**Background**
Colleges teaching autonomous driving need a real vehicle whose steering, drive and brakes obey a computer, with every part open to view. We make technical training equipment and sell it through dealers. We want a four-wheeled, battery-electric, drive-by-wire chassis with a load deck and sensors, but no seat or body. It runs on private ground.

**Goals**
- Carry 500 kg, lashed at four M10 points, on a flat deck at least 1.6 m long and 750 mm wide, no more than 850 mm high.
- Reach 25 km/h with a 4 kW rated drive on 76.8 V nominal, as our dealers' service benches supply.
- Laden: climb 5% continuously, start on 15%, park unpowered on 20%, and stop from 10 km/h within 2 m.
- Turn within a 4.5 m radius at the outer front wheel.
- Drive 40 km a day at 10 km/h and recharge from 230 V within 12 hours.
- Carry an all-round lidar, six cameras, satellite positioning with heading, a computer, and a monitor readable from the left side.

**Constraints**
- At most 3.2 m long, 1.15 m wide with the wheels straight, and 1.95 m high, to pass workshop doors. At most 600 kg empty.
- Emergency stops 0.9 to 1.2 m above ground for an instructor walking on the left. Touching an obstacle ahead or behind must also trigger a stop. Neither may depend on software.
- Rain, road spray and up to 35 °C.
- Wheels fit four studs on a 100 mm circle; the monitor mount is VESA 75.
- 100 a year. Works cost, sensors included, about €28,000; dedicated tooling below €15,000.
- We saw, weld, machine, cut and bend sheet, paint and assemble. Regional suppliers offer castings, forgings, extrusions, mouldings, printing, gears, springs, circuit boards and vehicle parts.

**Design reasoning**

**Half a tonne on a narrow track**

I plan on 480 kg empty. A tally of pieces and wiring comes nearer 530 kg, so I size for 1,030 kg laden, about 2.5 kN a wheel, and three times that in a bump.

Two percent rolling drag is 202 N. A 5% climb adds 505 N, so the drive must give 707 N continuously. Starting on 15% takes about 1,700 N, and parking on 20% about 1,980 N.

A deck between the wheels would be low, but a front tyre at full lock reaches to about 205 mm from the centre line. That leaves barely 410 mm of width. So the deck goes over the 590 mm tyres, with its top at 744 mm. Its side rails run above the wheels, while two pairs of spine rails, 240 mm over their outer faces, pass between the steered tyres. The heavy battery sits in a closed bay between the axles. Wheelbase is 1,800 mm and track 850 mm.

The frame is mainly 40 x 40 x 3 tube, sawn and MIG welded in a jig. At 100 a year and this tooling budget, pressed rails would never repay their dies. Most tubes are S235; the deck rails are S355. The rear dampers push up 620 mm behind the bay posts. Through the rails alone, 2.5 kN a side would give 1,550 Nm and about 320 MPa, before any bump. Two 30 x 30 x 2 braces therefore run from that crossmember down to the bay floor. Each takes about 3.9 kN, or 18 MPa.

The deck is three 3 mm sheets of 5052 aluminium, laser-cut and screwed down, so students can open it. A uniform 500 kg gives about 48 MPa across the widest 450 mm gap between bars. It may sag by up to 10 mm there, so compact ballast needs a board across the bars.

**One motor, geared twice**

Two hub motors would each need 250 Nm to start on 15%, with brakes and cables on both wheels. One 4 kW motor rated at 20 Nm, with 65 Nm peak, does it through 12:1. A single gear pair would need a 204-tooth wheel for a 17-tooth pinion; at module 2.5 that is 510 mm across, leaving about 40 mm to the ground. I use two spur pairs, 21:68 and 17:63.

At 92% efficiency the axle gets 221 Nm continuously, or 748 N at the road, and 718 Nm peak, or 2,430 N. The motor's 60 Nm spring-applied brake holds 60 x 12 / 0.295 = 2,440 N.

At peak, the second pinion's teeth carry 9.9 kN, roughly 470 MPa in bending, so the gears are hobbed and case-hardened 16MnCr5. The layshaft runs in cylindrical roller bearings, the bought differential in tapers. The 42CrMo4 half shafts see 359 Nm each; their 20.3 mm necks carry 219 MPa in shear, about half what bar at 30 HRC bears.

The case halves are milled from 6061 plate, since 100 pairs a year don't justify a casting pattern. Their bearing seats are cut from the split face. One dowel hole places the halves and a slot on the second dowel clocks them, so any two fit.

Independent rear suspension would add jointed shafts and two more sets of arms. A rigid axle needs two trailing arms meeting at one ball, a lateral rod and two dampers. Its 60 x 4 mm tubes carry 2.5 kN at 175 mm outside the dampers: about 440 Nm, 48 MPa, and 144 MPa in the bump. That suits S355. Flange and end plate are machined after welding, to keep the wheel bearing on the differential's axis.

Roll sets the rear damper stroke. A tyre has 110 mm to the deck rail and about 102 mm to the tips of the cage's bolts under it. With one damper at its 68 mm bump stop and the other at full rebound, I estimate about 100 mm of wheel rise. Two millimetres on an estimate, before the tyre's tilt, don't show that it clears: the gap must be worked out in full, and the bolts turned head down or the stroke cut if it closes. The soft 20 N/mm coils carry the empty chassis, and progressive foam aids help with payload.

**Front corners from plate**

In front I use double wishbones with 96 N/mm springs. The lower ball joint carries about 2,300 N, 90 mm beyond the damper: 207 Nm, or 621 Nm in the bump. A flat 84 x 12 mm S355 plate would see 308 MPa there, too close to its 355 MPa yield. Two 6 x 35 mm webs on edge bring that down to 97 MPa; I estimate just under 120 MPa near their tips. Wishbones and knuckles are laser-cut and welded, with the knuckle bored afterwards, so forging dies aren't needed.

All four corners share a turned 42CrMo4 hub, a 6061 bearing housing, a sealed car wheel bearing, disc and caliper. That makes batches of 400. The rear hub is driven by its spline; the front one is clamped by an M20 bolt.

Turning a laden tyre at standstill takes about 0.8 x 2,500 N x 55 mm = 110 Nm. The bought electric rack pushes 4.5 kN peak. At full lock the worse tie-rod lever shrinks to about 70 mm, but half that force still gives 158 Nm.

For the brakes, a 38 mm piston at 10 MPa presses with 11.3 kN. Two pad faces at 0.35 friction and 90 mm radius give about 715 Nm a wheel. A 0.6 g stop needs 450 Nm.

**Sensors above, cargo below**

A central mast would take the middle of the deck. Two welded gantries joined by roof rails keep it free and put the satellite antennas 1.4 m apart for heading. Twelve M8 bolts hold the cage, through crush tubes that keep the deck rails from collapsing. The foot holes are 13 mm under wide washers, so frame and cage may differ by 3 mm each way.

Computer and monitor hang on the left, where students can reach them. The price is only 213 mm of cargo height under the computer's tray.

**Power, wiring and the stop line**

Three bought 25.6 V, 105 Ah lithium iron phosphate modules give 76.8 V and 8.1 kWh. Forty kilometres against 202 N takes about 2.8 kWh at 80% efficiency; four hours of electronics at 500 W add 2 kWh. The inverter sits on an extruded heat sink with its fins below the floor: 200 W over 0.27 m² at 30 W/m²K is about 25 K of rise.

Both stop buttons and both bumper edges act on relays on our controller board. Dropping one opens the contactor, disables the inverter and applies both brakes, while steering stays powered. The board's cover is sintered PA12, which needs no mould.

Looms leave the bay through four split grommets. Motor phases go out at the right rear, the rear data loom at the left. Braided hoses feed the calipers, and those to the rear follow the trailing arms.

**Building and servicing it**

The frame is welded, drilled, coated and given its rivet nuts. Steering and front corners follow, then the complete rear axle, bay electrics, bumpers and cage. Wiring comes before deck and wheels. The battery, about 70 kg, must slide out to the right on three skids and onto a lift table once the right bay cover, its plugs and its screws are off, and the motor unbolts with the gear case shut. A hand lever frees the parking brake; before a dead chassis can be pushed, the pressure in the hydraulic brakes' accumulator must be let off too, by a hand valve that has yet to be added. The lever must spring back when let go, to stop a runaway. It sits beside the right rear tyre, so a cable must bring its pull to a grip that whoever pushes can hold clear of the wheels.

**Against the brief**

The changes I ask for aren't yet in the model that follows; all of them hold up its release.

- Size: met. 2,898 mm long, about 1,020 mm wide over the bumper tips, 1,737 mm high, or 1,787 mm with the lidar raised.
- Empty mass: 480 to 530 kg estimated, against 600 kg allowed. The touch frames, scanners and covers asked for below come on top and must be added up; to be weighed.
- Deck: met. 860 mm wide, 1,850 mm long between the cage feet, 747 mm high over its plugs, with four M10 anchors.
- Payload: the frame and suspension sections worked above carry 500 kg; a laden trial is still to be done. The anchors' pull in a 0.6 g stop and the board for compact ballast must be worked out first.
- Drive: met in rating, 4 kW at 76.8 V. Top speed isn't shown: 2,750 rpm gives 25.5 km/h on the tyre's free radius, but a loaded tyre rolls about 3% shorter, which leaves about 24.7 km/h. The motor must be cleared for about 2,850 rpm.
- Slopes: starting on 15% and parking on 20% are met by calculation. The continuous 5% climb is to be tested: 748 N against 707 N is a thin margin on an estimated mass and rolling drag. Starting and parking need grip under both rear wheels, since the differential is open. Two chocks must therefore ride on the frame.
- Stopping within 2 m: to be tested. At 0.6 g, braking takes 0.66 m plus reaction.
- Turning: met, about 4.0 m against 4.5 m. The outer wheel steers about 27°, and 1.8 m / sin 27° is 4.0 m.
- Range: to be tested; about 4.8 of 8.1 kWh used.
- Charging: 105 Ah at 10 A is 10.5 hours from empty; the final taper is to be tested.
- Sensors: all are carried, but the all-round lidar view is partly missed. Its lowest beams graze the monitor's top, the fin aerial and the front left camera's hood. A pedestal 50 mm taller must lift them clear of all three. No camera faces the rear. The monitor faces left, its middle 1,417 mm up; a brightness that can be read in daylight must still be specified.
- Stops: the buttons are met, at 1,070 mm on the left. Touch is partly missed: the edges at both ends sit 262 mm above the ground and don't feel an obstacle that hangs above them. Each end needs a full-width sprung touch frame, as high as the lidar, on the same relays, with nothing but thin uprights in the lidar's beams; its place within 3.2 m and what it hides from the sensors are to be worked out. Neither circuit relies on software; both are to be proved on the finished board. The right side has no button, and the 26 mm edges cannot absorb a stop from 10 km/h. Two buttons must go on the plates already welded there. An outdoor safety laser scanner at each end must trip the relays while there is still room to brake; its price and a place where the touch frame doesn't blind it are to be worked out. Such scanners guard about 4 m, enough from 10 km/h but not from 25 km/h, which takes 4.1 m plus reaction, so our board must hold 10 km/h unless the instructor unlocks more on ground closed to people.
- Rain and 35 °C: rain is partly missed. The bay has gaskets, still to be tested, but computer, monitor and router stand in the open with unsealed sockets and need a cover. The steering gear's SB50 power plug, in the front wheels' spray, must give way to a sealed one, and the SMA plugs outside need sealing boots. Heat is to be tested, especially on slow climbs with little air over the fins.
- Wheel and monitor patterns: met, with four studs on a 100 mm circle and four holes 75 mm apart each way.
- Cost and tooling: not costed; parts, hours and tooling must be priced against €28,000 and €15,000 before release. Welded tube and plate, the milled case, common corners and bought vehicle parts serve them.

With a high load this track would tip at little over 0.5 g. There is no anti-roll bar, so the controller must hold bends to 0.25 g, about 10 km/h at full lock. Our board must enforce that, whatever a student's program asks, and a laden tilt test must confirm it.

design.py (build123d, millimetres) builds the pieces and their assembly, and ends with product, the parts list, where each made piece names the folder of its shop programs. Its other words: bodies: what moves as one, the first standing still; joins: how the copies of a body hold; joints: a tree, each at 0 in the pose drawn; stops: copies that meet at the end of a range; loops: pins that close a linkage; couples: gears, screws, belts and cables; rolls: how it runs on the floor; springs: their two ends; order: each copy with the way it comes from, and how far; show: about six seconds of the product at work; along: threaded on before the wire is fixed; carries: the load of its use; yearly: how many are made in a year; spec: the ratings, loads, sizes and flows of such a product; drives: what moves each axis; tools: tool points with their payload; harnesses: wires and cables with their ends, holds and runs, cut to length; tolerances: datums, sizes and fits that matter, by piece. Part 1 of 6:

FILE: design.py
"""Drive-by-wire chassis for teaching autonomous driving: front steering, rear drive, sensor cage.

The nose points to -y, the vehicle's left side to +x; the origin is on the ground midway between the axles.
"""

from collections import namedtuple
from contextlib import contextmanager
from functools import partial
from math import acos, asin, atan, atan2, cos, degrees, hypot, pi, radians, sin, sqrt, tan

from build123d import *


X, Y, Z = Vector(1, 0, 0), Vector(0, 1, 0), Vector(0, 0, 1)
SIDES = (1, -1)
Section = namedtuple("Section", "w h wall r")

# Running gear
AXLE_Y, TRACK = 900, 850
TYRE_D, TYRE_W, RIM_D, RIM_FLANGE_D = 590, 140, 406, 440  # 16 inch rim
AXLE_Z = TYRE_D / 2
FRONT_TRAVEL, REAR_TRAVEL, ROLL_TRAVEL = (75, 25), (60, 26), 50  # (bump, rebound) at the wheel from the empty ride height; roll each way
STUD_PCD, STUDS, STUD_HOLE, PILOT_D = 100, 4, 12.5, 56  # wheel face 4 x 100, M12 x 1.5
SPOKE_PAIRS, TREAD_BLOCKS = 5, 60

# Frame
TUBE = 40
FRAME_TUBE = Section(TUBE, TUBE, 3, 4)
HALF = TUBE / 2
FRAME_X, NOSE_Y, TAIL_Y, DECK_Z = 440, -1260, 1340, 740
RAIL_X, RAIL_Z, UNDER_DECK, INSIDE_X = FRAME_X - HALF, DECK_Z - HALF, DECK_Z - TUBE, FRAME_X - TUBE
BAY_FRONT, BAY_REAR, BAY_Z = -480, 300, 220
BAY_Y, BAY_LENGTH, SILL_TOP = (BAY_FRONT + BAY_REAR) / 2, BAY_REAR - BAY_FRONT, BAY_Z + TUBE
BAY_MID_Z, BAY_HEIGHT = (SILL_TOP + UNDER_DECK) / 2, UNDER_DECK - SILL_TOP
COVER_SCREWS = (-180, 0, 180)  # heights about the middle of a bay post
NOSE_POST_X, TAIL_POST_X = 255, 385
NOSE_BAR_Y, MID_BAR_Z, LOW_BAR_Z, LOW_BAR_X = NOSE_Y - HALF, 440, 249, 410
SPINE_X, SPINE_POST_Y, TAIL_BRACE_X = 100, -640, 175
LOWER_Z, UPPER_Z = 200, 400  # spine rails and wishbones
HEAVY_PLATE, PLATE, SHEET, THIN_SHEET = 8, 3, 2, 1.5
EDGE_BREAK = 0.3  # on the cut edges of outer panels and plates that are too large to tumble, and round the gear case; drawn square
FLOOR_Z = SILL_TOP + PLATE
SHELF_X, SHELF_FRONT, SHELF_BACK, SHELF_TOP = 182, -1255, -1150, 690
SHELF_Z = UPPER_Z + HALF + PLATE
SPLASH_FRONT, SPLASH_BACK, SPLASH_X, SPLASH_WALL_X, SPLASH_H = -1215, -1060, 175, 105, 150

# Deck
DECK_X, DECK_END, DECK_GAP = 430, 1003, 2
DECK_SEAMS = (SPINE_POST_Y, 30)
DECK_LIFT, TAPE_T, RAIL_TAPE_W, CROSS_TAPE_W = 1, 1.5, 9, 20  # the deck lies on its rivet nuts' heads, and squeezes foam tape by a third
DECK_TOP = DECK_Z + DECK_LIFT + PLATE
DECK_SCREWS = (-880, -680, -600, -305, -10, 70, 480, 880)
CARGO_HOLE_D, CARGO_HOLES_X, CARGO_HOLES_Y = 45, (-365, 0, 365), (-345, 350)

# Front carrier, outlines as (x, z, corner radius)
CARRIER_Y = NOSE_Y - TUBE
WING = [(232, 738), (283, 738, 3), (283, 650, 20), (335, 555, 15), (463, 555, 3), (463, 503, 5), (395, 488, 20), (305, 424, 8),
        (205, 424, 4), (205, 462, 6), (232, 490, 10)]
WING_EYE, WING_SCREWS, WING_HOLES = (285, 525), [(255, 720), (230, 448)], [(245, 682), (440, 535)]
CORNER_BRACKET = [(388, 555), (463, 555), (440, 690), (440, 738, 3), (388, 738, 3)]
CORNER_HOLE, TAB_T = (415, 628), 6
NOSE_PLATE_Z, NOSE_SCREW_X, NOSE_SLOT, NOSE_HOLE = 665, 200, (90, 689), (220, 684)
TAG_X, TAG_W, TAG_H, TAG_SCREWS = -150, 54, 36, (-170, -130)
RESERVOIR_X, RESERVOIR_EAR = -112, 45

# Bumpers
BUMPER_Z, BUMPER_H, BUMPER_T, BUMPER_STAND, EDGE_DEPTH = 262, 30, 12, 117, 26
BUMPER_BOW, BUMPER_CORNER, BUMPER_TIP = (2600, 8), (150, 40), 50  # (radius, degrees) twice, then straight
STAY_X, STAY_W, STAY_NECK, STAY_T, STAY_PITCH, LEAD_HOLE = 215, 50, 40, HEAVY_PLATE, 26, 16

# Cage; its two ends mirror about y = 0
CAGE_TUBE, CAGE_SIDE_TUBE, RACK_TUBE = Section(40, 40, 2, 3), Section(30, 40, 2, 3), Section(30, 30, 2, 3)
CAGE_X, BASE_X, ROOF_Z, RACK_Z, RACK_X = 375, 415, 1390, 1480, 395
LEG_Y, POST_Y, FOOT_T = 1200, 1025, 6
FOOT_BOLTS, FOOT_FROM, FOOT_TO, FOOT_W = (945, 980, 1240), 928, 1256, 70
FOOT_HOLE = 13  # under a wide washer, so that cage and frame may differ by 3 each way after welding
BASE_Z = DECK_Z + FOOT_T + HALF
BASE_TOP = BASE_Z + HALF
KNEE_Z, LEG_LEAN, BROW_LEAN = 1128, 13, 32
KNEE_Y = LEG_Y - (KNEE_Z - BASE_TOP) * tan(radians(LEG_LEAN))
ROOF_BAR_Z = ROOF_Z - HALF
BROW_Y = KNEE_Y - (ROOF_BAR_Z - KNEE_Z) * tan(radians(BROW_LEAN))
ANTENNA_Y, ANTENNA_D, ANTENNA_RISE = 700, 150, 72
RACK_PITCH, CAMERA_X, CAMERA_PITCH = 380, 350, 44
RACK_YS = [k * RACK_PITCH for k in (-1.5, -0.5, 0.5, 1.5)]
HOOD_W, HOOD_H, HOOD_FLAT, HOOD_SCREW_X = 180, 75, 410, 65
PEDESTAL_H, PEDESTAL_TOP, PEDESTAL_FOOT, PEDESTAL_DEPTH = 110, 70, 90, 120
PEDESTAL_SCREWS = [(x, y) for x in (-66, 66) for y in (-72, 72)]
AERIAL_X = 205
HANGER_Y, HANGER_PITCH, HANGER_LEAN = -90, 130, 55
HANGER_X, HANGER_KNEE_Z, HANGER_INNER_X, TRAY_Z = 405, 1315, 185, 987
HANGER_ELBOW_Z = HANGER_KNEE_Z - (HANGER_X - HANGER_INNER_X) / tan(radians(HANGER_LEAN))
MONITOR, MONITOR_Z, VESA, VESA_Z = (420, 316, 42), 1417, 75, 1372  # VESA 75, M4
COMPUTER, COMPUTER_X, COMPUTER_FEET, MOUNT_H = (206, 380, 62), 365, (160, 320), 8
STOP_Y, STOP_Z, STOP_SCREWS = 1095, 1070, [(0, -27), (0, 27)]
PANEL_Z, PANEL_H, PANEL_SCREWS = 1031, 344, (-140, 0, 140)

# Front suspension and steering
PIVOT_X, PIVOT_SPREAD, ARM_T, FLANGE_T = 155, 80, 12, 10
LOWER_BALL_X, UPPER_BALL_X, STUD_RISE, BALL_FLANGE = 375, 340, 27, 30  # the kingpin leans in 10 degrees
KNUCKLE_T, TAPER_D, TAPER = 20, 16, 1 / 8  # seats of the ball studs: 1:8 taper, 16 at its mouth
EYE_W, EYE_PLAY, EYE_LEAD = 44, 0.5, 1.5  # a bush or eye ball over its spacers; its play in a fork until the bolt is tight; its lead-in
CLEVIS_GAP, CLEVIS_T, CLEVIS_W, CLEVIS_RISE, BOLT_HOLE = EYE_W + EYE_PLAY, 5, 34, 35, 12.2
SLEEVE_D, SLEEVE_L, BUSH_D = 36, 36, 25
WEB_T, WEB_DEPTH, WEB_REACH, WEB_ANGLE = 6, 35, 209, 19  # the webs under a lower wishbone; reach and angle from the middle of a bush toward the ball joint
RACK_Y, RACK_HEIGHT, RACK_TRAVEL, TIE_BALL_X = -785, 270, 55, 340
RACK_PINION_D, WORM_RATIO = 16, 18
RACK_FEET = [(x, y) for x in (-60, 60) for y in (-45, 90)]
TIE_ROD_L, TIE_STUD_RISE = 85, RACK_HEIGHT - LOWER_Z - STUD_RISE - KNUCKLE_T
DAMPER_FOOT_X, DAMPER_LEAN = 285, 70
DAMPER_FOOT_Z, DAMPER_HEAD_Z = LOWER_Z + ARM_T / 2 + CLEVIS_RISE, UNDER_DECK - CLEVIS_RISE
DAMPER_L = hypot(DAMPER_LEAN, DAMPER_HEAD_Z - DAMPER_FOOT_Z)
SPRING_TOP = 388  # from the damper's lower eye
Coil = namedtuple("Coil", "wire outer coils free fitted")
# 96 and 20 N/mm, or 36 and 25 at the wheel: the coils hold the empty chassis as drawn and stay seated at full rebound.
# The front coils carry the payload alone, the rear ones with their foam aids; the aids are nearly solid at full bump.
FRONT_COIL, REAR_COIL = Coil(12, 80, 7, 186, 168), Coil(9.5, 89.5, 8, 244, 210)

# Wheel ends, as distances from the centre line
CARRIER_FACE, CARRIER_T, END_PLATE_T = 402, 10, 14  # outer face of knuckle plate and axle end plate, and their thicknesses
BEARING_X, WHEEL_BEARING = 405, (35, 72, 27)  # bore, outside, width
HOUSING_D, HOUSING_L, SPIGOT_D, HOUSING_PCD = 116, 37, 80, 98
HUB_BACK, HUB_FACE, HUB_END = 444, 456, 466
DISC_D, DISC_X, DISC_T, DISC_HAT = 230, 424, 10, 5
WHEEL_FACE = HUB_FACE + DISC_HAT
CALIPER_EARS = [(-72, -52), (-72, 52)]  # (y, z) from the hub

# Rear axle
Gear = namedtuple("Gear", "module teeth width backlash", defaults=[0.15])
PINION, LAY_WHEEL, LAY_PINION, FINAL_WHEEL = Gear(2, 21, 22), Gear(2, 68, 20), Gear(2.5, 17, 30), Gear(2.5, 63, 28)  # 12:1
SPLINE = Gear(0.8, 28, 18, 0.05)
SPLINE_D, SPLINE_PILOT = SPLINE.module * (SPLINE.teeth + 2), 20.8  # the pilot: the bore that the broach follows
NECK_D, NECK_L, NECK_R = 20.3, 11, 1.5  # where the hob runs out
LAY_Y = FINAL_WHEEL.module * (LAY_PINION.teeth + FINAL_WHEEL.teeth) / 2
MOTOR_Y = LAY_Y + PINION.module * (PINION.teeth + LAY_WHEEL.teeth) / 2
CASE_ROOM, CASE_SIDE, CASE_BOSS, CASE_FLANGE = 40, 60, 77, 12  # from the split
CASE_RADII, CASE_WALL, CASE_RIM = (86, 64), 7, 21
AXLE_TUBE_D, AXLE_TUBE_WALL, AXLE_FLANGE_D, AXLE_PCD = 60, 4, 116, 94
AXLE_PILOT_D, AXLE_PILOT_L, SPIGOT_L, SPIGOT_PLAY = 70, 4, 6, 0.04  # the spigots of axle flange and bearing housing, both H8/f7
MOTOR_D, MOTOR_L, MOTOR_NECK, MOTOR_SHAFT = 160, 190, 38, 30
MOTOR_FLANGE_D, MOTOR_FLANGE_T, MOTOR_SPIGOT, MOTOR_PCD = 140, 8, 95, 115  # IEC flange FF115
O_RING_BORE, O_RING_CORD, O_RING_Z = 90, 3, 5  # on the motor's spigot, squeezed by a fifth
CROWN_BORE, CROWN_PCD = 86, 110
SADDLE_X, SADDLE_T, SADDLE_FACE, PAD_SCREW = 250, HEAVY_PLATE, 48, 34
TRAIL_Z, TRAIL_BALL_Y, ROD_END_NECK = BAY_Z + HALF, BAY_REAR + CLEVIS_RISE, 40
YOKE_X, YOKE_T = 36, 20
TRAIL_FROM, TRAIL_TO = TRAIL_BALL_Y + ROD_END_NECK + YOKE_T, AXLE_Y - SADDLE_FACE - 2 * FLANGE_T
TRAIL_ANGLE = degrees(atan2(SADDLE_X - YOKE_X, TRAIL_TO - TRAIL_FROM))
LATERAL_Y, LATERAL_Z, LATERAL_POST_X = 740, 355, -270
LATERAL_AXLE_X = YOKE_X + (LATERAL_Y - TRAIL_FROM) * tan(radians(TRAIL_ANGLE))

# Electrics
Socket = namedtuple("Socket", "kind at out")  # at: its foot on the case
Unit = namedtuple("Unit", "size screws sockets")
Fitting = namedtuple("Fitting", "y z w h")
CONTROL_PANEL, BATTERY_GAUGE, CHARGE_INLET = SIDE_FITTINGS = Fitting(-50, 622, 350, 68), Fitting(-135, 542, 170, 42), Fitting(85, 380, 220, 130)
GROMMET_X, GROMMET_Z, BULKHEAD_SET = 330, 640, 10  # the last: from the bay posts' middle outward
ISOLATOR, ISOLATOR_AT, ISOLATOR_SCREWS, ISOLATOR_COLLAR = (110, 130, 85), Vector(250, 0), (84, 104), 66  # on the rear bulkhead, seen from behind
EARTH_Y, EARTH_Z, EARTH_FLANGE, EARTH_RING = 95, 480, 1, 1
PACK_AT, PACK = Vector(-105, -185, FLOOR_Z + HEAVY_PLATE), (560, 410, 245)
MODULE, MODULE_X, MODULE_PITCH, LID_FLANGE = (320, 130, 200), -90, 132, 23
BOARD, BOARD_T, BOARD_HOLES, BOARD_RISE = (140, 100), 1.6, (130, 90), 8

STEEL, STRONG_STEEL, SHEET_STEEL = "mild steel S235", "structural steel S355", "steel DC01"
SHEET_ALU, BAR_ALU, GEAR_STEEL = "aluminium 5052-H32", "aluminium 6061-T6", "case-hardening steel 16MnCr5"
BLACK = "black paint"
PITCH = {3: 0.5, 4: 0.7, 5: 0.8, 6: 1, 8: 1.25, 10: 1.5, 12: 1.75, 16: 2}
CLEAR = {3: 3.4, 4: 4.5, 5: 5.5, 6: 6.6, 8: 9, 10: 11}

# Screws go into tube and sheet by blind rivet nuts
RivetNut = namedtuple("RivetNut", "hole head length thread")  # length: once it is set
RIVET_NUTS = {4: RivetNut(6, 6.9, 8.7, 4.5), 5: RivetNut(7, 7.9, 9.8, 5.5), 6: RivetNut(9, 9.9, 11.2, 6.5)}
Seats = namedtuple("Seats", "d points way wall sunk", defaults=[True])


# ---------------------------------------------------------------- Parts list

PIECES, SEATS = {}, {}


def title(function):
    return function.__name__.removeprefix("make_").replace("_", " ").capitalize()


def made(material, finish=BLACK, seats=(), **more):
    """Lists a piece that the shop makes, and its seats for rivet nuts."""
    def listed(function):
        SEATS[title(function)] = seats
        PIECES[title(function)] = {"folder": function.__name__.removeprefix("make_"), "material": material, "finish": finish, **more}
        return function
    return listed


def bought(name, material, finish, grams, **more):
    """Lists a unit that is sold as such, or one part of it."""
    def listed(function):
        PIECES[title(function)] = {"bought": name, "material": material, "finish": finish, "grams": grams, **more}
        return function
    return listed


def thread(d, start, way, length, male=False, pitch=None):
    return {"male": male, "d": d, "pitch": pitch or PITCH[d], "from": Vector(start), "to": Vector(start) + way * length}


def tapped(d, points, way, depth):
    return [thread(d, point, way, depth) for point in points]


# ---------------------------------------------------------------- Features, each acting on the open BuildPart

def grid(width, height, z=0):
    return [(sx * width / 2, sy * height / 2, z) for sx in SIDES for sy in SIDES]


def polar(radius, angle, z=0):
    return radius * cos(radians(angle)), radius * sin(radians(angle)), z


def circle_of(diameter, count, start=0, z=0):
    return [polar(diameter / 2, start + k * 360 / count, z) for k in range(count)]


def outline(points, plane=Plane.XY):
    """A sketch through corners (u, v) or (u, v, radius)."""
    with BuildSketch(plane) as sketch:
        with BuildLine():
            Polyline([p[:2] for p in points], close=True)
        make_face()
        for u, v, radius in (p for p in points if len(p) == 3):
            fillet(sketch.vertices().sort_by_distance((u, v, 0))[0], radius)
    return sketch.sketch


def slab(points, thickness, plane=Plane.XY, mode=Mode.ADD):
    extrude(outline(points, plane), thickness, dir=plane.z_dir, mode=mode)


def block(x0, x1, y0, y1, z0, z1, radius=0, mode=Mode.ADD):
    corners = [(x0, y0), (x1, y0), (x1, y1), (x0, y1)]
    slab([(*c, radius) if radius else c for c in corners], z1 - z0, Plane.XY.offset(z0), mode)


def pad(width, depth, z0, z1, radius=0, mode=Mode.ADD):
    block(-width / 2, width / 2, -depth / 2, depth / 2, z0, z1, radius, mode)


def bosses(diameter, points, way, length, mode=Mode.ADD):
    with Locations([Plane(Vector(p), z_dir=way) for p in points]):
        Cylinder(diameter / 2, length, align=(Align.CENTER, Align.CENTER, Align.MIN), mode=mode)


def holes(diameter, points, way, depth):
    bosses(diameter, points, way, depth, Mode.SUBTRACT)


def nut_seats(table):
    for seats in table:
        nut = RIVET_NUTS[seats.d]
        holes(nut.hole, seats.points, seats.way, seats.wall)
        if seats.sunk:
            with Locations([Plane(Vector(p), z_dir=seats.way) for p in seats.points]):
                Cone(nut.head / 2, nut.head / 2 - 1, 1, align=(Align.CENTER, Align.CENTER, Align.MIN), mode=Mode.SUBTRACT)


def hexagon(across_flats, z0, z1, mode=Mode.ADD):
    slab([p[:2] for p in circle_of(across_flats / cos(pi / 6), 6)], z1 - z0, Plane.XY.offset(z0), mode)


def turned(profile, mode=Mode.ADD):
    """A profile of (radius, z), revolved about z."""
    revolve(outline(profile, Plane.XZ), Axis.Z, mode=mode)


def ring_profile(bore, outside, z0, z1, edge=0):
    a, b = bore / 2, outside / 2
    if not edge:
        return [(a, z0), (b, z0), (b, z1), (a, z1)]
    return [(a + edge, z0), (b - edge, z0), (b, z0 + edge), (b, z1 - edge), (b - edge, z1), (a + edge, z1), (a, z1 - edge), (a, z0 + edge)]


def ring(bore, outside, z0, z1, edge=0, mode=Mode.ADD):
    turned(ring_profile(bore, outside, z0, z1, edge), mode)


def box_tube(section, axis, start, end, mitres=(0, 0)):
    """Hollow section along X, Y or Z, w along the next axis; each end slopes by its mitre across h."""
    plane = Plane.YZ if axis == X else Plane.ZX if axis == Y else Plane.XY
    spare = 2 * section.h * any(mitres)
    with BuildSketch(plane.offset(start - spare)) as wall:
        RectangleRounded(section.w, section.h, section.r)
        RectangleRounded(section.w - 2 * section.wall, section.h - 2 * section.wall, section.r - section.wall, mode=Mode.SUBTRACT)
    extrude(wall.sketch, end - start + 2 * spare)
    if spare:
        for place, angle, keep in zip((start, end), mitres, (Keep.TOP, Keep.BOTTOM)):
            split(bisect_by=Plane(axis * place, z_dir=axis - plane.y_dir * tan(radians(angle))), keep=keep)


def folded(path, thickness, width, plane, radius=None):
    """Sheet bent along a path of (u, v), its metal to the left of the path, half its width each side of the plane."""
    radius = radius or thickness
    points = [Vector(p) for p in path]
    lefts = [Z.cross((b - a).normalized()) for a, b in zip(points, points[1:])]
    near, far = [], []
    for point, before, after in zip(points, lefts[:1] + lefts, lefts + lefts[-1:]):
        turn = before.cross(after).Z
        other = point + (before + after) * (thickness / (1 + before.dot(after)))
        near.append((point.X, point.Y, radius + thickness * (turn > 0))[:3 if turn else 2])
        far.append((other.X, other.Y, radius + thickness * (turn < 0))[:3 if turn else 2])
    slab(near + far[::-1], width, plane.offset(-width / 2))


def tip_radius(gear):
    return gear.module * (gear.teeth + 2) / 2


def tooth_gaps(gear, z0):
    """Involute gaps at 20 degrees, a tooth on +x."""
    pitch = gear.module * gear.teeth / 2
    base, root, top = pitch * cos(radians(20)), pitch - 1.25 * gear.module, tip_radius(gear) + 0.2 * gear.module
    involute = lambda r: tan(acos(min(base / r, 1))) - acos(min(base / r, 1))
    half_gap = lambda r: degrees((pi * gear.module / 2 + gear.backlash) / (2 * pitch) + involute(r) - involute(pitch))
    foot = max(base, root)
    with BuildSketch() as gap:
        with BuildLine():
            flanks = [[polar(r, s * half_gap(r)) for r in (foot, (foot + top) / 2, top)] for s in SIDES]
            for flank in flanks:
                ThreePointArc(*flank)
            Line(flanks[0][2], flanks[1][2])
            Polyline(flanks[0][0], *[polar(root, s * half_gap(foot)) for s in SIDES if root < base], flanks[1][0])
        make_face()
    with BuildSketch(Plane.XY.offset(z0)) as gaps:
        with PolarLocations(0, gear.teeth, 180 / gear.teeth):
            add(gap.sketch)
    extrude(gaps.sketch, gear.width, dir=Z, mode=Mode.SUBTRACT)


def broach_outline():
    """A splined bore, with a gap on +x; its straight flanks meet the shaft's at the pitch circle."""
    pitch = SPLINE.module * SPLINE.teeth / 2
    half_gap = lambda r: degrees((pi * SPLINE.module / 4 + SPLINE.backlash / 2 - (r - pitch) * tan(radians(20))) / pitch)
    inner, outer = SPLINE_PILOT / 2 + 0.1, SPLINE_D / 2 + 0.2
    return [polar(r, k * 360 / SPLINE.teeth + s * half_gap(r))[:2] for k in range(SPLINE.teeth) for r, s in ((inner, -1), (outer, -1), (outer, 1), (inner, 1))]


def splined_bore(z0, z1):
    slab(broach_outline(), z1 - z0, Plane.XY.offset(z0), Mode.SUBTRACT)


def run_out(z0, length=NECK_L):
    turned([(NECK_D / 2, z0, NECK_R), (SPLINE_D, z0), (SPLINE_D, z0 + length), (NECK_D / 2, z0 + length, NECK_R)], Mode.SUBTRACT)


# ---------------------------------------------------------------- Standard fasteners
# A screw that has no lock nut goes in with medium-strength threadlocker

HEADS = {"ISO4762": {3: (5.5, 3, 2.5), 4: (7, 4, 3), 5: (8.5, 5, 4), 6: (10, 6, 5), 8: (13, 8, 6), 10: (16, 10, 8)},
         "ISO7380": {4: (7.6, 2.2, 2.5), 5: (9.5, 2.75, 3), 6: (10.5, 3.3, 4)},
         "ISO4017": {8: (13, 5.3, 0)}}  # across, high, key
NUTS = {"ISO7040": {6: (10, 7), 8: (13, 9.2), 12: (18, 14.4)}, "ISO4035": {12: (18, 6), 16: (24, 8)}}
FASTENER_NAMES = {"ISO4762": "Cap screw", "ISO7380": "Button screw", "ISO4017": "Bolt", "ISO7040": "Lock nut", "ISO4035": "Jam nut"}
CAP, BUTTON, BOLT, LOCK, JAM = FASTENER_NAMES


def make_screw(standard, d, length):
    across, high, key = HEADS[standard][d]
    with BuildPart() as p:
        turned([(0, 0), (d / 2, 0), (d / 2, 0.6 - length), (d / 2 - 0.6, -length), (0, -length)])
        if standard == BOLT:
            hexagon(across, 0, high)
        else:
            rim, crown = (0.2, 0.27) if standard == BUTTON else (0.9, 0.45)
            turned([(0, 0), (across / 2, 0), (across / 2, rim * high), (crown * across, high), (0, high)])
            hexagon(key, 0.45 * high, high, Mode.SUBTRACT)
    return p.part


def make_nut(standard, d):
    across, high = NUTS[standard][d]
    with BuildPart() as p:
        hexagon(across, 0, 0.75 * high if standard == LOCK else high)
        bosses(0.9 * across, [(0, 0)], Z, high)
        holes(d, [(0, 0)], Z, high)
    return p.part


WASHER, WIDE_WASHER = (13, 24, 2.5), (8.4, 24, 3)  # bore, outside, thickness
PIECES["Washer"] = {"bought": "ISO7089 M12"}


def make_washer(size=WASHER):
    with BuildPart() as p:
        ring(*size[:2], 0, size[2])
    return p.part


@bought("hardened large washer for M8, 8.4 x 24 x 3, 300 HV", "steel", "black zinc steel", 9)
def make_wide_washer():
    return make_washer(WIDE_WASHER)


def make_rivet_nut(d, flat_head=0):  # without its knurl, and the collar that folds out behind the wall
    hole, head, length, thread_length = RIVET_NUTS[d]
    r, neck = hole / 2, 0.58 * d
    top = [(r, 0), (d, 0), (d, flat_head)] if flat_head else [(r, r - head / 2), (head / 2, 0)]
    with BuildPart() as p:
        turned([*top, (neck, flat_head), (neck, thread_length - length), (d / 2, thread_length - length), (d / 2, -length), (r, -length)])
    return p.part


def rivet_nut_thread(d):
    return [thread(d, Z * (RIVET_NUTS[d].thread - RIVET_NUTS[d].length), -Z, RIVET_NUTS[d].thread)]


PIECES.update({f"Rivet nut M{d}": {"bought": f"steel rivet nut M{d} with small countersunk head, grip 0.5 to 3, as set", "material": "zinc steel", "finish": "zinc steel",
                                   "grams": grams, "threads": rivet_nut_thread(d)} for d, grams in zip(RIVET_NUTS, (1.1, 1.6, 3.4))})


# ---------------------------------------------------------------- Frame
# On every weldment, beads, open tube ends and plate edges are dressed by hand before it is coated

WALL = FRAME_TUBE.wall
RAIL_SEATS = [Seats(5, [(0, y, HALF) for y in DECK_SCREWS], -Z, WALL, sunk=False)]
BAY_POST_SEATS = [Seats(5, [(HALF, 0, z) for z in COVER_SCREWS], -X, WALL, sunk=False)]
WING_TOP_NUTS, WING_MID_NUTS = ([(s * x, -HALF, z - bar) for s in SIDES] for (x, z), bar in zip(WING_SCREWS, (RAIL_Z, MID_BAR_Z)))
NOSE_PLATE_NUTS = [(s * NOSE_SCREW_X, -HALF, 0) for s in (-1, 0, 1)]
TAG_NUTS = [(x, -HALF, 8) for x in TAG_SCREWS]
STAY_NUTS = [(s * STAY_X + k * STAY_PITCH / 2, 0, HALF) for s in SIDES for k in SIDES]
TOP_BAR_SEATS = [Seats(6, WING_TOP_NUTS + NOSE_PLATE_NUTS, Y, WALL), Seats(5, [(RESERVOIR_X + s * RESERVOIR_EAR, HALF, 0) for s in SIDES], -Y, WALL)]
MID_BAR_SEATS = [Seats(6, WING_MID_NUTS, Y, WALL), Seats(4, TAG_NUTS, Y, WALL)]
LOW_BAR_SEATS = [Seats(6, STAY_NUTS, -Z, WALL)]
CRUSH_TUBE_D, CRUSH_TUBE_WALL, CRUSH_TUBE_HOLE = 14, 2.5, 14.25


def plain_tube(section, axis, length, mitres=(0, 0)):
    with BuildPart() as p:
        box_tube(section, axis, -length / 2, length / 2, mitres)
    return p.part


def upright(section, length, mitres=(0, 0)):
    with BuildPart() as p:
        box_tube(section, Z, 0, length, mitres)
    return p.part


@made(STRONG_STEEL, seats=RAIL_SEATS)
def make_deck_rail():
    with BuildPart() as p:
        box_tube(FRAME_TUBE, Y, NOSE_Y, TAIL_Y)
        nut_seats(RAIL_SEATS)
        holes(CRUSH_TUBE_HOLE, [(0, s * y, HALF) for y in FOOT_BOLTS for s in SIDES], -Z, TUBE)
    return p.part


@made(STEEL)
def make_crush_tube():
    with BuildPart() as p:
        ring(CRUSH_TUBE_D - 2 * CRUSH_TUBE_WALL, CRUSH_TUBE_D, 0, TUBE)
    return p.part


@made(STEEL)
def make_crossmember():
    return plain_tube(FRAME_TUBE, X, 2 * INSIDE_X)


@made(STEEL)
def make_sill():
    return plain_tube(FRAME_TUBE, Y, BAY_LENGTH)


@made(STEEL, seats=BAY_POST_SEATS)
def make_bay_post():
    with BuildPart() as p:
        box_tube(FRAME_TUBE, Z, -BAY_HEIGHT / 2, BAY_HEIGHT / 2)
        nut_seats(BAY_POST_SEATS)
    return p.part


@made(STEEL)
def make_lower_spine_rail():
    return plain_tube(FRAME_TUBE, Y, BAY_FRONT + TUBE - NOSE_Y)


@made(STEEL)
def make_upper_spine_rail():
    return plain_tube(FRAME_TUBE, Y, SPINE_POST_Y - HALF - CARRIER_Y)


@made(STEEL)
def make_spine_post():
    return upright(FRAME_TUBE, UNDER_DECK - LOWER_Z - HALF)


@made(STEEL)
def make_tower_post():
    return upright(FRAME_TUBE, UNDER_DECK - UPPER_Z - HALF)


@made(STEEL)
def make_nose_post():
    return upright(FRAME_TUBE, DECK_Z - MID_BAR_Z + HALF)


@made(STEEL)
def make_nose_strut():
    return upright(FRAME_TUBE, UPPER_Z - LOWER_Z - TUBE)


@made(STEEL)
def make_nose_stub():
    return plain_tube(FRAME_TUBE, X, INSIDE_X - NOSE_POST_X - HALF)


@made(STEEL, seats=TOP_BAR_SEATS)
def make_nose_top_bar():
    with BuildPart() as p:
        box_tube(FRAME_TUBE, X, -NOSE_POST_X - HALF, NOSE_POST_X + HALF)
        nut_seats(TOP_BAR_SEATS)
    return p.part


@made(STEEL, seats=MID_BAR_SEATS)
def make_nose_mid_bar():
    with BuildPart() as p:
        box_tube(FRAME_TUBE, X, -NOSE_POST_X - HALF, NOSE_POST_X + HALF)
        nut_seats(MID_BAR_SEATS)
    return p.part


@made(STEEL, seats=LOW_BAR_SEATS)
def make_low_bar():
    with BuildPart() as p:
        box_tube(FRAME_TUBE, X, -LOW_BAR_X, LOW_BAR_X)
        nut_seats(LOW_BAR_SEATS)
    return p.part


@made(STEEL)
def make_tail_post():
    return upright(FRAME_TUBE, UNDER_DECK - LOW_BAR_Z - HALF)


@made(STEEL)
def make_lateral_post():
    return upright(FRAME_TUBE, UNDER_DECK - LATERAL_Z - CLEVIS_RISE)


BRACE_LEG = 280


@made(STEEL)
def make_lateral_brace():
    return upright(RACK_TUBE, BRACE_LEG * sqrt(2), (45, -45))


TAIL_BRACE = Vector(0, AXLE_Y - HALF - BAY_REAR, RAIL_Z - TRAIL_Z)


@made(STEEL)
def make_tail_brace():  # ties the crossmember over the rear springs down to the bay's floor
    slope = degrees(atan2(TAIL_BRACE.Z, TAIL_BRACE.Y))
    return upright(RACK_TUBE, TAIL_BRACE.length, (-slope, -slope))


@made(STRONG_STEEL)
def make_pivot_ear():  # about a lower wishbone's bolt; it forks over the spine rail, whose top and bottom take the braking force
    root, lip, jaw = -CLEVIS_RISE, 17, HALF + 0.3
    half = [(root, jaw, 2), (root - lip, jaw), (root - lip, HALF + 10, 3), (root + 6, HALF + 10, 10), (CLEVIS_W / 2, 14, 15)]
    with BuildPart() as p:
        slab(half + [(q[0], -q[1], *q[2:]) for q in half[::-1]], HEAVY_PLATE, Plane.XY.offset(-HEAVY_PLATE / 2))
        holes(BOLT_HOLE, [(0, 0, -HEAVY_PLATE / 2)], Z, HEAVY_PLATE)
    return p.part


@made(STEEL)
def make_clevis():  # bolt along y, base toward -z
    side = CLEVIS_GAP / 2 + CLEVIS_T
    with BuildPart() as p:
        folded([(-side, CLEVIS_W), (-side, -CLEVIS_RISE), (side, -CLEVIS_RISE), (side, CLEVIS_W)], CLEVIS_T, CLEVIS_W, Plane.YZ)
        with BuildSketch(Plane.XZ):
            Circle(CLEVIS_W / 2)
            Rectangle(CLEVIS_W, CLEVIS_RISE, align=(Align.CENTER, Align.MAX))
        extrude(amount=side, both=True, mode=Mode.INTERSECT)
        holes(BOLT_HOLE, [(0, -side, 0)], Y, 2 * side)
    return p.part


RACK_PLATE_TAPS = [(x, y, FLANGE_T) for x, y in RACK_FEET]


@made(STEEL, threads=tapped(8, RACK_PLATE_TAPS, -Z, FLANGE_T))
def make_rack_plate():
    with BuildPart() as p:
        block(-SPINE_X, SPINE_X, -62, 108, 0, FLANGE_T, 6)
        block(-40, 40, -30, 75, 0, FLANGE_T, 12, Mode.SUBTRACT)
        holes(8, RACK_PLATE_TAPS, -Z, FLANGE_T)
    return p.part


@made(STEEL)
def make_tail_tab():
    with BuildPart() as p:
        slab([(-38, -2, 3), (28, -2, 3), (28, -105, 5), (2, -105, 5), (2, -38, 5), (-38, -38, 3)], TAB_T)
        holes(CLEAR[8], [(15, -85)], Z, TAB_T)
    return p.part


HEADER_TUBE = Section(20, 20, 2, 3)
ANCHOR_HALF, ANCHOR_Z = INSIDE_X - CARGO_HOLES_X[-1], DECK_Z - 2.5  # its top clears the deck plug's lip


@made(STEEL)
def make_bay_header():  # under the deck rail, the top of a side cover's seat
    return plain_tube(HEADER_TUBE, Y, BAY_LENGTH - 2 * TUBE)


@made(STEEL, threads=tapped(10, [(0, 0, FLANGE_T)], -Z, FLANGE_T))
def make_cargo_anchor():  # on the rail, under an outer hole of the deck: takes an M10 lashing eye or a cargo box's bolt
    with BuildPart() as p:
        slab([(ANCHOR_HALF, -ANCHOR_HALF), (ANCHOR_HALF, ANCHOR_HALF), (-ANCHOR_HALF, ANCHOR_HALF, 15), (-ANCHOR_HALF, -ANCHOR_HALF, 15)], FLANGE_T)
        holes(10, [(0, 0)], Z, FLANGE_T)
    return p.part


BRIDGE_H, MOUNT_RISE = 12, 6


@made(STEEL)
def make_tie_bridge():
    with BuildPart() as p:
        slab([(-15, 0), (-7, 0), (-7, 6, 2), (7, 6, 2), (7, 0), (15, 0), (15, BRIDGE_H, 4), (-15, BRIDGE_H, 4)], PLATE, Plane.XY.offset(-PLATE / 2))
    return p.part


@bought("self-adhesive base for a cable tie, 28 x 28", "PA6", "black plastic", 2)
def make_tie_mount():
    with BuildPart() as p:
        block(-14, 14, 0, 2, -14, 14)
        block(-6, 6, 2, MOUNT_RISE, -3, 3)
        block(-3, 3, 2, 4.2, -3, 3, mode=Mode.SUBTRACT)
    return p.part


def tube_plug(section):
    with BuildPart() as p:
        pad(section.w, section.h, 0, 3, section.r)
        chamfer(p.edges().group_by(Axis.Z)[-1], 1)
        pad(section.w - 2 * section.wall, section.h - 2 * section.wall, -12, 0, section.r - section.wall)
        pad(section.w - 10, section.h - 10, -12, 0, mode=Mode.SUBTRACT)
    return p.part


@bought("ribbed plug for tube 40 x 40 x 3", "polyethylene", "black plastic", 9)
def make_frame_plug():
    return tube_plug(FRAME_TUBE)


@bought("ribbed plug for tube 40 x 40 x 2", "polyethylene", "black plastic", 9)
def make_cage_plug():
    return tube_plug(CAGE_TUBE)


@bought("ribbed plug for tube 30 x 30 x 2", "polyethylene", "black plastic", 5)
def make_rack_plug():
    return tube_plug(RACK_TUBE)


# ---------------------------------------------------------------- Front carrier and bumpers

def about(datum, points):
    return [(u - datum[0], v - datum[1], *rest) for u, v, *rest in points]


@made(STRONG_STEEL)
def make_wing_plate():
    with BuildPart() as p:
        slab(about(WING_EYE, WING), PLATE)
        holes(12, [(0, 0)], Z, PLATE)
        holes(CLEAR[8], about(WING_EYE, WING_HOLES), Z, PLATE)
        holes(CLEAR[6], about(WING_EYE, WING_SCREWS), Z, PLATE)
    return p.part


@made(STEEL)
def make_wing_boss():
    with BuildPart() as p:
        ring(12, 32, 0, PLATE)
    return p.part


@made(STEEL)
def make_left_corner_bracket():
    corners = about(CORNER_HOLE, CORNER_BRACKET)
    (x0, low), (x1, _), top = corners[0], corners[1], corners[-1][1]
    with BuildPart() as p:
        folded([(-TUBE - 2 * PLATE, low), (0, low), (0, top)], TAB_T, 120, Plane.YZ)
        slab([(x0, low), (x1, low), (x1, low + 24), *corners[2:]], 2 * TUBE, Plane.XZ, Mode.INTERSECT)
        holes(11, [(0, 0, 0)], -Y, TAB_T)
    return p.part


@made(STEEL)
def make_right_corner_bracket():
    with BuildPart() as p:
        add(make_left_corner_bracket())
        mirror(about=Plane.YZ, mode=Mode.REPLACE)
    return p.part


@made(STEEL)
def make_nose_plate():
    half = WING[0][0] - 1
    with BuildPart() as p:
        block(-half, half, NOSE_PLATE_Z - RAIL_Z, HALF - 2, 0, PLATE, 2)
        with BuildSketch():
            with Locations([(s * NOSE_SLOT[0], NOSE_SLOT[1] - RAIL_Z) for s in SIDES]):
                RectangleRounded(52, 13, 3)
        extrude(amount=PLATE, mode=Mode.SUBTRACT)
        holes(CLEAR[6], [(x, 0) for x, _, _ in NOSE_PLATE_NUTS] + [(s * NOSE_HOLE[0], NOSE_HOLE[1] - RAIL_Z) for s in SIDES], Z, PLATE)
    return p.part


@made(SHEET_ALU, "white paint")
def make_type_plate():
    with BuildPart() as p:
        block(-TAG_W / 2, TAG_W / 2, -7, TAG_H, 0, SHEET, 2)
        holes(CLEAR[4], [(x - TAG_X, 0) for x in TAG_SCREWS], Z, SHEET)
    return p.part


def bumper_sweep(section):
    """A section, drawn as (y, z) at the bumper's middle, swept from tip to tip; the ends fall back toward +y."""
    with BuildLine() as half:
        bow = JernArc((0, 0), (1, 0), *BUMPER_BOW)
        corner = JernArc(bow @ 1, bow % 1, *BUMPER_CORNER)
        Line(corner @ 1, corner @ 1 + (corner % 1) * BUMPER_TIP)
    sweep(section, half.wire())
    mirror(about=Plane.YZ)


@made(STRONG_STEEL)
def make_bumper_carrier():
    with BuildPart() as p:
        with BuildSketch(Plane.YZ) as section:
            Rectangle(BUMPER_T, BUMPER_H)
        bumper_sweep(section.sketch)
        holes(LEAD_HOLE, [(0, -BUMPER_T, 0)], Y, 2 * BUMPER_T)  # for the contact edge's plug
    return p.part


@bought("safety contact edge 30 x 26, EPDM, self-adhesive, 8k2 end resistor, M8 socket in its back", "rubber EPDM", "#3a3b3d rubber", 620)
def make_contact_edge():
    with BuildPart() as p:
        with BuildSketch(Plane.YZ) as section:
            with Locations((-BUMPER_T / 2, 0)):
                SlotOverall(2 * EDGE_DEPTH, BUMPER_H)
                Rectangle(EDGE_DEPTH, BUMPER_H, align=(Align.MIN, Align.CENTER), mode=Mode.SUBTRACT)
            with Locations((-BUMPER_T / 2 - 14, 0)):
                Circle(8, mode=Mode.SUBTRACT)  # switching chamber
        bumper_sweep(section.sketch)
    return p.part


@made(STRONG_STEEL)
def make_bumper_stay():
    with BuildPart() as p:
        side = [(STAY_W / 2, 16, 4), (STAY_W / 2, -22, 10), (STAY_NECK / 2, -45, 10), (STAY_NECK / 2, -BUMPER_STAND)]
        slab(side + [(-x, *rest) for x, *rest in side[::-1]], STAY_T)
        bosses(2 * BUMPER_BOW[0] - BUMPER_T, [(-STAY_X, BUMPER_BOW[0] - BUMPER_STAND)], Z, STAY_T, Mode.INTERSECT)
        holes(CLEAR[6], [(s * STAY_PITCH / 2, 0) for s in SIDES], Z, STAY_T)
    return p.part


# ---------------------------------------------------------------- Deck and bay covers

DECK_SPANS = list(zip((-DECK_END, *DECK_SEAMS), (*DECK_SEAMS, DECK_END)))


def deck_panel(y0, y1):
    middle = (y0 + y1) / 2
    with BuildPart() as p:
        pad(2 * DECK_X, y1 - y0 - DECK_GAP, 0, PLATE, 3)
        holes(CLEAR[5], [(s * RAIL_X, y - middle) for y in DECK_SCREWS if y0 < y < y1 for s in SIDES], Z, PLATE)
        for y in (y for y in CARGO_HOLES_Y if y0 < y < y1):
            holes(CARGO_HOLE_D, [(x, y - middle) for x in CARGO_HOLES_X], Z, PLATE)
        for end in (y for y in (y0, y1) if abs(y) == DECK_END):  # notches for the cage's feet
            with BuildSketch():
                with Locations([(s * FRAME_X, end - middle) for s in SIDES]):
                    RectangleRounded(2 * (FOOT_W + 3), 2 * (DECK_END - FOOT_FROM + 3), 5)
            extrude(amount=PLATE, mode=Mode.SUBTRACT)
    return p.part


@made(SHEET_ALU)
def make_front_deck_panel():
    return deck_panel(*DECK_SPANS[0])


@made(SHEET_ALU)
def make_middle_deck_panel():
    return deck_panel(*DECK_SPANS[1])


@made(SHEET_ALU)
def make_rear_deck_panel():
    return deck_panel(*DECK_SPANS[2])


@bought("rubber grommet, blind, for a 45 mm hole, 3 mm panel", "rubber", "black rubber", 10, flexible=True)
def make_deck_plug():
    r = CARGO_HOLE_D / 2
    with BuildPart() as p:
        turned([(0, 3), (r + 2, 3), (r + 4, 0), (r, 0), (r, -PLATE), (r + 3, -PLATE), (r, -PLATE - 2), (r - 3, -PLATE - 2), (r - 3, 1), (0, 1)])
    return p.part


@bought("flat-head steel rivet nut M5, as set in a 3 mm wall", "zinc steel", "zinc steel", 2, threads=rivet_nut_thread(5))
def make_deck_rivet_nut():
    return make_rivet_nut(5, DECK_LIFT)


TAPE_X = INSIDE_X + FRAME_TUBE.r  # where the strips meet


def foam_strip(width, length, thickness=TAPE_T):
    with BuildPart() as p:
        pad(width, length, 0, thickness)
    return p.part


@bought("self-adhesive closed-cell foam tape 9 x 1.5, cut to 1850", "EPDM foam", "black foam", 4)
def make_rail_tape():
    return foam_strip(RAIL_TAPE_W, 2 * (FOOT_FROM - 3))


@bought("self-adhesive closed-cell foam tape 20 x 1.5, cut to 808", "EPDM foam", "black foam", 4)
def make_cross_tape():
    return foam_strip(2 * TAPE_X, CROSS_TAPE_W)


@bought("self-adhesive closed-cell foam ring 52 x 68 x 5", "EPDM foam", "black foam", 1.2)
def make_anchor_gasket():  # between a cargo anchor and the deck: keeps the rain out while the plug is off
    with BuildPart() as p:
        ring(52, 68, 0, 5)
    return p.part


GROMMET_HOLE, GROMMET = 50, "split sealing grommet for a 50 mm hole, 1.5 mm panel, bore {}"  # the plugs pass the hole; the grommet is closed round the loom after them


def grommet(bore):
    a, b, neck = bore / 2, GROMMET_HOLE / 2, 6
    with BuildPart() as p:
        turned([(a, neck), (a + 3, neck), (a + 6, 2.5), (b + 4, 2), (b + 4, 0), (b, 0), (b, -THIN_SHEET), (b + 3, -THIN_SHEET), (b - 1, -neck), (a, -neck)])
    return p.part


@bought(GROMMET.format(22), "rubber EPDM", "black rubber", 18, flexible=True)
def make_grommet():
    return grommet(22)


@bought(GROMMET.format(18), "rubber EPDM", "black rubber", 19, flexible=True)
def make_medium_grommet():
    return grommet(18)


@bought(GROMMET.format(11), "rubber EPDM", "black rubber", 20, flexible=True)
def make_small_grommet():
    return grommet(11)


COVER_HOLES = [(s * (BAY_LENGTH / 2 - HALF), z) for s in SIDES for z in COVER_SCREWS]


def bay_cover():
    """A cover between two bay posts, about their middle height."""
    block(-BAY_LENGTH / 2, BAY_LENGTH / 2, BAY_Z - BAY_MID_Z, BAY_HEIGHT / 2 - 6, 0, SHEET, 4)
    holes(CLEAR[5], COVER_HOLES, Z, SHEET)


@bought("self-adhesive closed-cell foam tape 9 x 1.5, cut to 2320", "EPDM foam", "black foam", 5)
def make_cover_gasket():  # on sill, posts and header; the cover lies on its rivet nuts' heads, and squeezes it by a third
    w, h = (size + 2 * FRAME_TUBE.r for size in (BAY_LENGTH - 2 * TUBE, BAY_HEIGHT))
    with BuildPart() as p:
        pad(w + 2 * RAIL_TAPE_W, h + 2 * RAIL_TAPE_W, -TAPE_T, 0)
        pad(w, h, -TAPE_T, 0, mode=Mode.SUBTRACT)
    return p.part


FITTING_EAR = 21
FITTING_SEATS = [Seats(4, [(f.y - BAY_Y + s * (f.w / 2 - 8), f.z - BAY_MID_Z, SHEET) for f in SIDE_FITTINGS for s in SIDES], -Z, SHEET)]


@made(SHEET_STEEL, seats=FITTING_SEATS)
def make_left_bay_cover():
    with BuildPart() as p:
        bay_cover()
        for fitting in SIDE_FITTINGS:
            with BuildSketch():
                with Locations((fitting.y - BAY_Y, fitting.z - BAY_MID_Z)):
                    RectangleRounded(fitting.w - 2 * FITTING_EAR + 1, fitting.h - 9, 3)
            extrude(amount=SHEET, mode=Mode.SUBTRACT)
        nut_seats(FITTING_SEATS)
    return p.part


@made(SHEET_STEEL)
def make_right_bay_cover():
    with BuildPart() as p:
        bay_cover()
    return p.part


@made(SHEET_STEEL)
def make_bulkhead():  # stitch-welded between the tubes, its seams sealed before the coat
    with BuildPart() as p:
        pad(2 * INSIDE_X, BAY_HEIGHT, 0, THIN_SHEET, 5)
        holes(GROMMET_HOLE, [(s * GROMMET_X, GROMMET_Z - BAY_MID_Z) for s in SIDES], Z, THIN_SHEET)
    return p.part


@made(SHEET_STEEL)
def make_rear_bulkhead():
    with BuildPart() as p:
        add(make_bulkhead())
        holes(ISOLATOR_COLLAR + 1, [ISOLATOR_AT], Z, THIN_SHEET)
        holes(CLEAR[5], [ISOLATOR_AT + q for q in grid(*ISOLATOR_SCREWS)], Z, THIN_SHEET)
    return p.part


# ---------------------------------------------------------------- Wheels, outer face toward +z

WHEEL = "cast aluminium wheel 16 x 4.5J, 4 x 100, with tubeless tyre 135/70 R16"

BEAD = 57  # half the rim's width between its flanges
WHEEL_OFFSET = WHEEL_FACE - TRACK / 2


@bought(WHEEL, "rubber NR", "black rubber", 6000)
def make_tyre():
    r, w, seat, flange = TYRE_D / 2, TYRE_W / 2, RIM_D / 2, RIM_FLANGE_D / 2
    outside = [(seat, BEAD - 10), (seat, BEAD), (flange + 1, BEAD), (flange + 8, w - 3, 8), (250, w + 1, 60), (r, w - 14, 22)]
    inside = [(r - 13, w - 22, 14), (250, w - 7, 40)]
    flip = lambda side: [(q[0], -q[1], *q[2:]) for q in side[::-1]]
    with BuildPart() as p:
        turned(outside + flip(outside) + flip(inside) + inside)
        for z in (-34, -12, 12, 34):
            ring(TYRE_D - 12, TYRE_D + 2, z - 3, z + 3, mode=Mode.SUBTRACT)
        with BuildSketch(Plane.XY.offset(41), Plane.XY.offset(-w)):
            with PolarLocations(r, TREAD_BLOCKS, 180 / TREAD_BLOCKS):
                Rectangle(14, 5)
        extrude(amount=w - 41, mode=Mode.SUBTRACT)
    return p.part


@bought(WHEEL, "aluminium A356", BLACK, 6000)
def make_wheel():
    seat, flange, face = RIM_D / 2, RIM_FLANGE_D / 2, WHEEL_OFFSET
    with BuildPart() as p:
        with BuildSketch(Plane.XY.offset(face)):
            with PolarLocations(0, SPOKE_PAIRS, 10):
                Polygon((30, -22), (85, -19), (198, -38), (200, -23), (95, 0), (200, 23), (198, 38), (85, 19), (30, 22), align=None)
            Circle(68)
        extrude(amount=30)
        turned([(0, face), (68, face), (110, face + 8), (200, face + 12), (200, 63), (130, 66), (60, 60), (0, 60)], Mode.INTERSECT)
        turned([(flange, BEAD), (flange, BEAD + 7, 3), (seat + 2, BEAD + 7), (seat - 6, BEAD), (seat - 6, 36), (seat - 20, 28), (seat - 20, 0), (seat - 5, -14),
                (seat - 5, -BEAD - 6), (flange, -BEAD - 6), (flange, -BEAD), (seat, -BEAD), (seat, -12), (seat - 15, 2), (seat - 15, 25), (seat, 33), (seat, BEAD)])
        turned([(0, 60), (33, 60), (31, 67, 2), (0, 68)])  # centre cap
        holes(PILOT_D + 0.1, [(0, 0, face)], Z, 64 - face)
        holes(13, circle_of(STUD_PCD, STUDS, 45, face), Z, 30)
        holes(28, circle_of(STUD_PCD, STUDS, 45, face + 10), Z, 30)
    return p.part


# ---------------------------------------------------------------- Cage and sensor rack

THIN = CAGE_TUBE.wall
SIDE_HALF = CAGE_SIDE_TUBE.w / 2
RACK_HALF = RACK_TUBE.w / 2
RACK_BAR_Z = RACK_Z - RACK_HALF
KNEE_MITRE = (BROW_LEAN - LEG_LEAN) / 2
BROW_HALF = HALF / cos(radians(BROW_LEAN))  # half the upper leg's depth, measured level
CAGE_POST_SEATS = [Seats(4, [(0, -HALF, PANEL_Z + z - BASE_TOP) for z in PANEL_SCREWS], Y, THIN)]
RACK_SEATS = [Seats(4, [(s * x, 0, RACK_HALF) for s in SIDES for x in (HOOD_SCREW_X, CAMERA_X - CAMERA_PITCH / 2, CAMERA_X + CAMERA_PITCH / 2)], -Z, THIN)]
BROW_CAMERA_HOLE, KEY_HOLE = 20, 15
BROW_SEATS = [Seats(4, [(s * CAMERA_PITCH / 2, -HALF, 0) for s in SIDES], Y, THIN)]


@made(STEEL)
def make_cage_foot():
    with BuildPart() as p:
        block(HALF - FOOT_W, HALF, FOOT_FROM - POST_Y, FOOT_TO - POST_Y, 0, FOOT_T, 5)
        holes(FOOT_HOLE, [(0, y - POST_Y) for y in FOOT_BOLTS], Z, FOOT_T)
    return p.part


@made(STEEL)
def make_base_bar():
    with BuildPart() as p:
        box_tube(CAGE_TUBE, X, -BASE_X, BASE_X)
        holes(CLEAR[6], [(0, -HALF, 4)], Y, THIN)  # vent
    return p.part


@made(STEEL)
def make_base_tie():
    return plain_tube(CAGE_TUBE, Y, LEG_Y - POST_Y - TUBE)


@made(STEEL)
def make_lower_leg():
    return upright(CAGE_SIDE_TUBE, (KNEE_Z - BASE_TOP) / cos(radians(LEG_LEAN)), (-LEG_LEAN, KNEE_MITRE))


@made(STEEL)
def make_upper_leg():
    return upright(CAGE_SIDE_TUBE, (ROOF_Z - SHEET - KNEE_Z) / cos(radians(BROW_LEAN)), (-KNEE_MITRE, -BROW_LEAN))


@made(STEEL)
def make_leg_cap():
    with BuildPart() as p:
        pad(CAGE_SIDE_TUBE.w - 2, 44, 0, SHEET, 2)
    return p.part


@made(STEEL, seats=CAGE_POST_SEATS)
def make_cage_post():
    with BuildPart() as p:
        box_tube(CAGE_SIDE_TUBE, Z, 0, KNEE_Z + (KNEE_Y - BROW_HALF - POST_Y) / tan(radians(BROW_LEAN)) - BASE_TOP, (0, BROW_LEAN - 90))
        nut_seats(CAGE_POST_SEATS)
    return p.part


@made(STEEL)
def make_roof_rail():
    return plain_tube(CAGE_SIDE_TUBE, Z, 2 * (BROW_Y - BROW_HALF), (BROW_LEAN, -BROW_LEAN))


@made(STEEL, seats=BROW_SEATS)
def make_brow_bar():
    with BuildPart() as p:
        box_tube(CAGE_TUBE, X, SIDE_HALF - CAGE_X, CAGE_X - SIDE_HALF)
        nut_seats(BROW_SEATS)
        holes(BROW_CAMERA_HOLE, [(0, -HALF, 0)], Y, TUBE)
    return p.part


@made(STEEL)
def make_antenna_bar():
    with BuildPart() as p:
        box_tube(CAGE_TUBE, X, SIDE_HALF - CAGE_X, CAGE_X - SIDE_HALF)
        holes(CLEAR[8], [(0, 0, HALF)], -Z, THIN)
        holes(KEY_HOLE, [(0, 0, -HALF)], Z, THIN)  # lets the antenna's screw in
    return p.part


@made(STEEL)
def make_rack_post():
    return upright(CAGE_SIDE_TUBE, RACK_Z - RACK_TUBE.h - ROOF_Z)


@made(STEEL, seats=RACK_SEATS)
def make_rack_bar():
    with BuildPart() as p:
        box_tube(RACK_TUBE, X, -RACK_X, RACK_X)
        nut_seats(RACK_SEATS)
    return p.part


@made(STEEL)
def make_rack_tie():
    return plain_tube(RACK_TUBE, Y, RACK_PITCH - RACK_TUBE.w)


@made(STEEL)
def make_hanger_head():
    return upright(RACK_TUBE, RACK_Z - HANGER_KNEE_Z, (HANGER_LEAN / 2, 0))


@made(STEEL)
def make_hanger_crank():
    return upright(RACK_TUBE, (HANGER_X - HANGER_INNER_X) / sin(radians(HANGER_LEAN)), (-HANGER_LEAN / 2, -HANGER_LEAN / 2))


@made(STEEL)
def make_hanger_drop():
    return upright(RACK_TUBE, HANGER_ELBOW_Z - TRAY_Z + RACK_TUBE.h, (0, HANGER_LEAN / 2))


TRAY_ARM = 240


@made(STEEL)
def make_tray_arm():
    return plain_tube(RACK_TUBE, X, TRAY_ARM)


@made(STEEL)
def make_computer_tray():
    with BuildPart() as p:
        pad(COMPUTER[0] + 4, COMPUTER[1] + 4, 0, PLATE, 6)
        holes(CLEAR[5], grid(*COMPUTER_FEET), Z, PLATE)
    return p.part


@made(STEEL)
def make_monitor_plate():
    with BuildPart() as p:
        block(-HANGER_PITCH / 2, HANGER_PITCH / 2, -50, 100, 0, PLATE, 5)
        holes(CLEAR[4], grid(VESA, VESA), Z, PLATE)  # VESA 75
    return p.part


@made(STEEL)
def make_stop_plate():
    with BuildPart() as p:
        block(POST_Y - STOP_Y, 40, -40, 40, 0, PLATE, 4)
        holes(CLEAR[4], STOP_SCREWS, Z, PLATE)
    return p.part


HOOD_FEET = [(x, y) for x in (-HOOD_SCREW_X, HOOD_SCREW_X) for y in (RACK_YS[0], RACK_YS[-1])]
HOOD_PROPS = [(x, y) for x in (-HOOD_SCREW_X, HOOD_SCREW_X) for y in RACK_YS[1:3]]
HOOD_SEATS = [Seats(4, [(x, y, HOOD_H) for x, y in PEDESTAL_SCREWS], -Z, PLATE)]


@made(SHEET_ALU, "#c9ccd1 paint", seats=HOOD_SEATS)
def make_sensor_hood():
    end, top = RACK_YS[-1] + RACK_HALF, HOOD_H - PLATE
    with BuildPart() as p:
        folded([(-end, 0), (45 - end, 0), (-HOOD_FLAT, top), (HOOD_FLAT, top), (end - 45, 0), (end, 0)], PLATE, HOOD_W, Plane.YZ, 4)
        holes(CLEAR[4], HOOD_FEET + HOOD_PROPS, Z, HOOD_H)
        nut_seats(HOOD_SEATS)
    return p.part


@bought("spacer pillar M4 x 72 with stud, steel", "steel", "blackened steel", 46,
        threads=[thread(4, (0, 0, 0), -Z, 10, True), thread(4, (0, 0, HOOD_H - PLATE), -Z, 10)])
def make_hood_prop():
    with BuildPart() as p:
        hexagon(10, 0, HOOD_H - PLATE)
        bosses(4, [(0, 0)], -Z, 10)
        holes(4, [(0, 0, HOOD_H - PLATE)], -Z, 10)
    return p.part


@made(SHEET_ALU)
def make_lidar_pedestal():
    toe, depth, wide = PEDESTAL_FOOT - 34, PEDESTAL_DEPTH / 2, PEDESTAL_SCREWS[-1][1] + 9
    with BuildPart() as p:
        folded([(toe, 0), (PEDESTAL_FOOT, 0), (PEDESTAL_TOP, PEDESTAL_H), (-PEDESTAL_TOP, PEDESTAL_H), (-PEDESTAL_FOOT, 0), (-toe, 0)], PLATE, 2 * depth, Plane.XZ, 4)
        for s in SIDES:  # the feet run on past the legs, so that a driver reaches their screws
            block(s * toe, s * (toe + 20), -wide, wide, 0, PLATE, 3)
        holes(CLEAR[4], PEDESTAL_SCREWS, Z, PLATE)
        holes(7, [(0, 0, PEDESTAL_H)], -Z, PLATE)  # for the lidar's 1/4-20 screw
    return p.part


CAMERA_HOOD = (62, 56, 62)


@made(STRONG_STEEL)
def make_camera_hood():
    w, d, h = CAMERA_HOOD
    with BuildPart() as p:
        folded([(-d / 2, h), (-d / 2, 0), (d / 2, 0), (d / 2, h)], PLATE, w, Plane.YZ)
        holes(CLEAR[4], [(s * CAMERA_PITCH / 2, 0) for s in SIDES], Z, PLATE)
    return p.part


SURVEY_D, SURVEY_PITCH, SURVEY_L = 15.875, 25.4 / 11, 17  # 5/8-11 UNC antenna thread
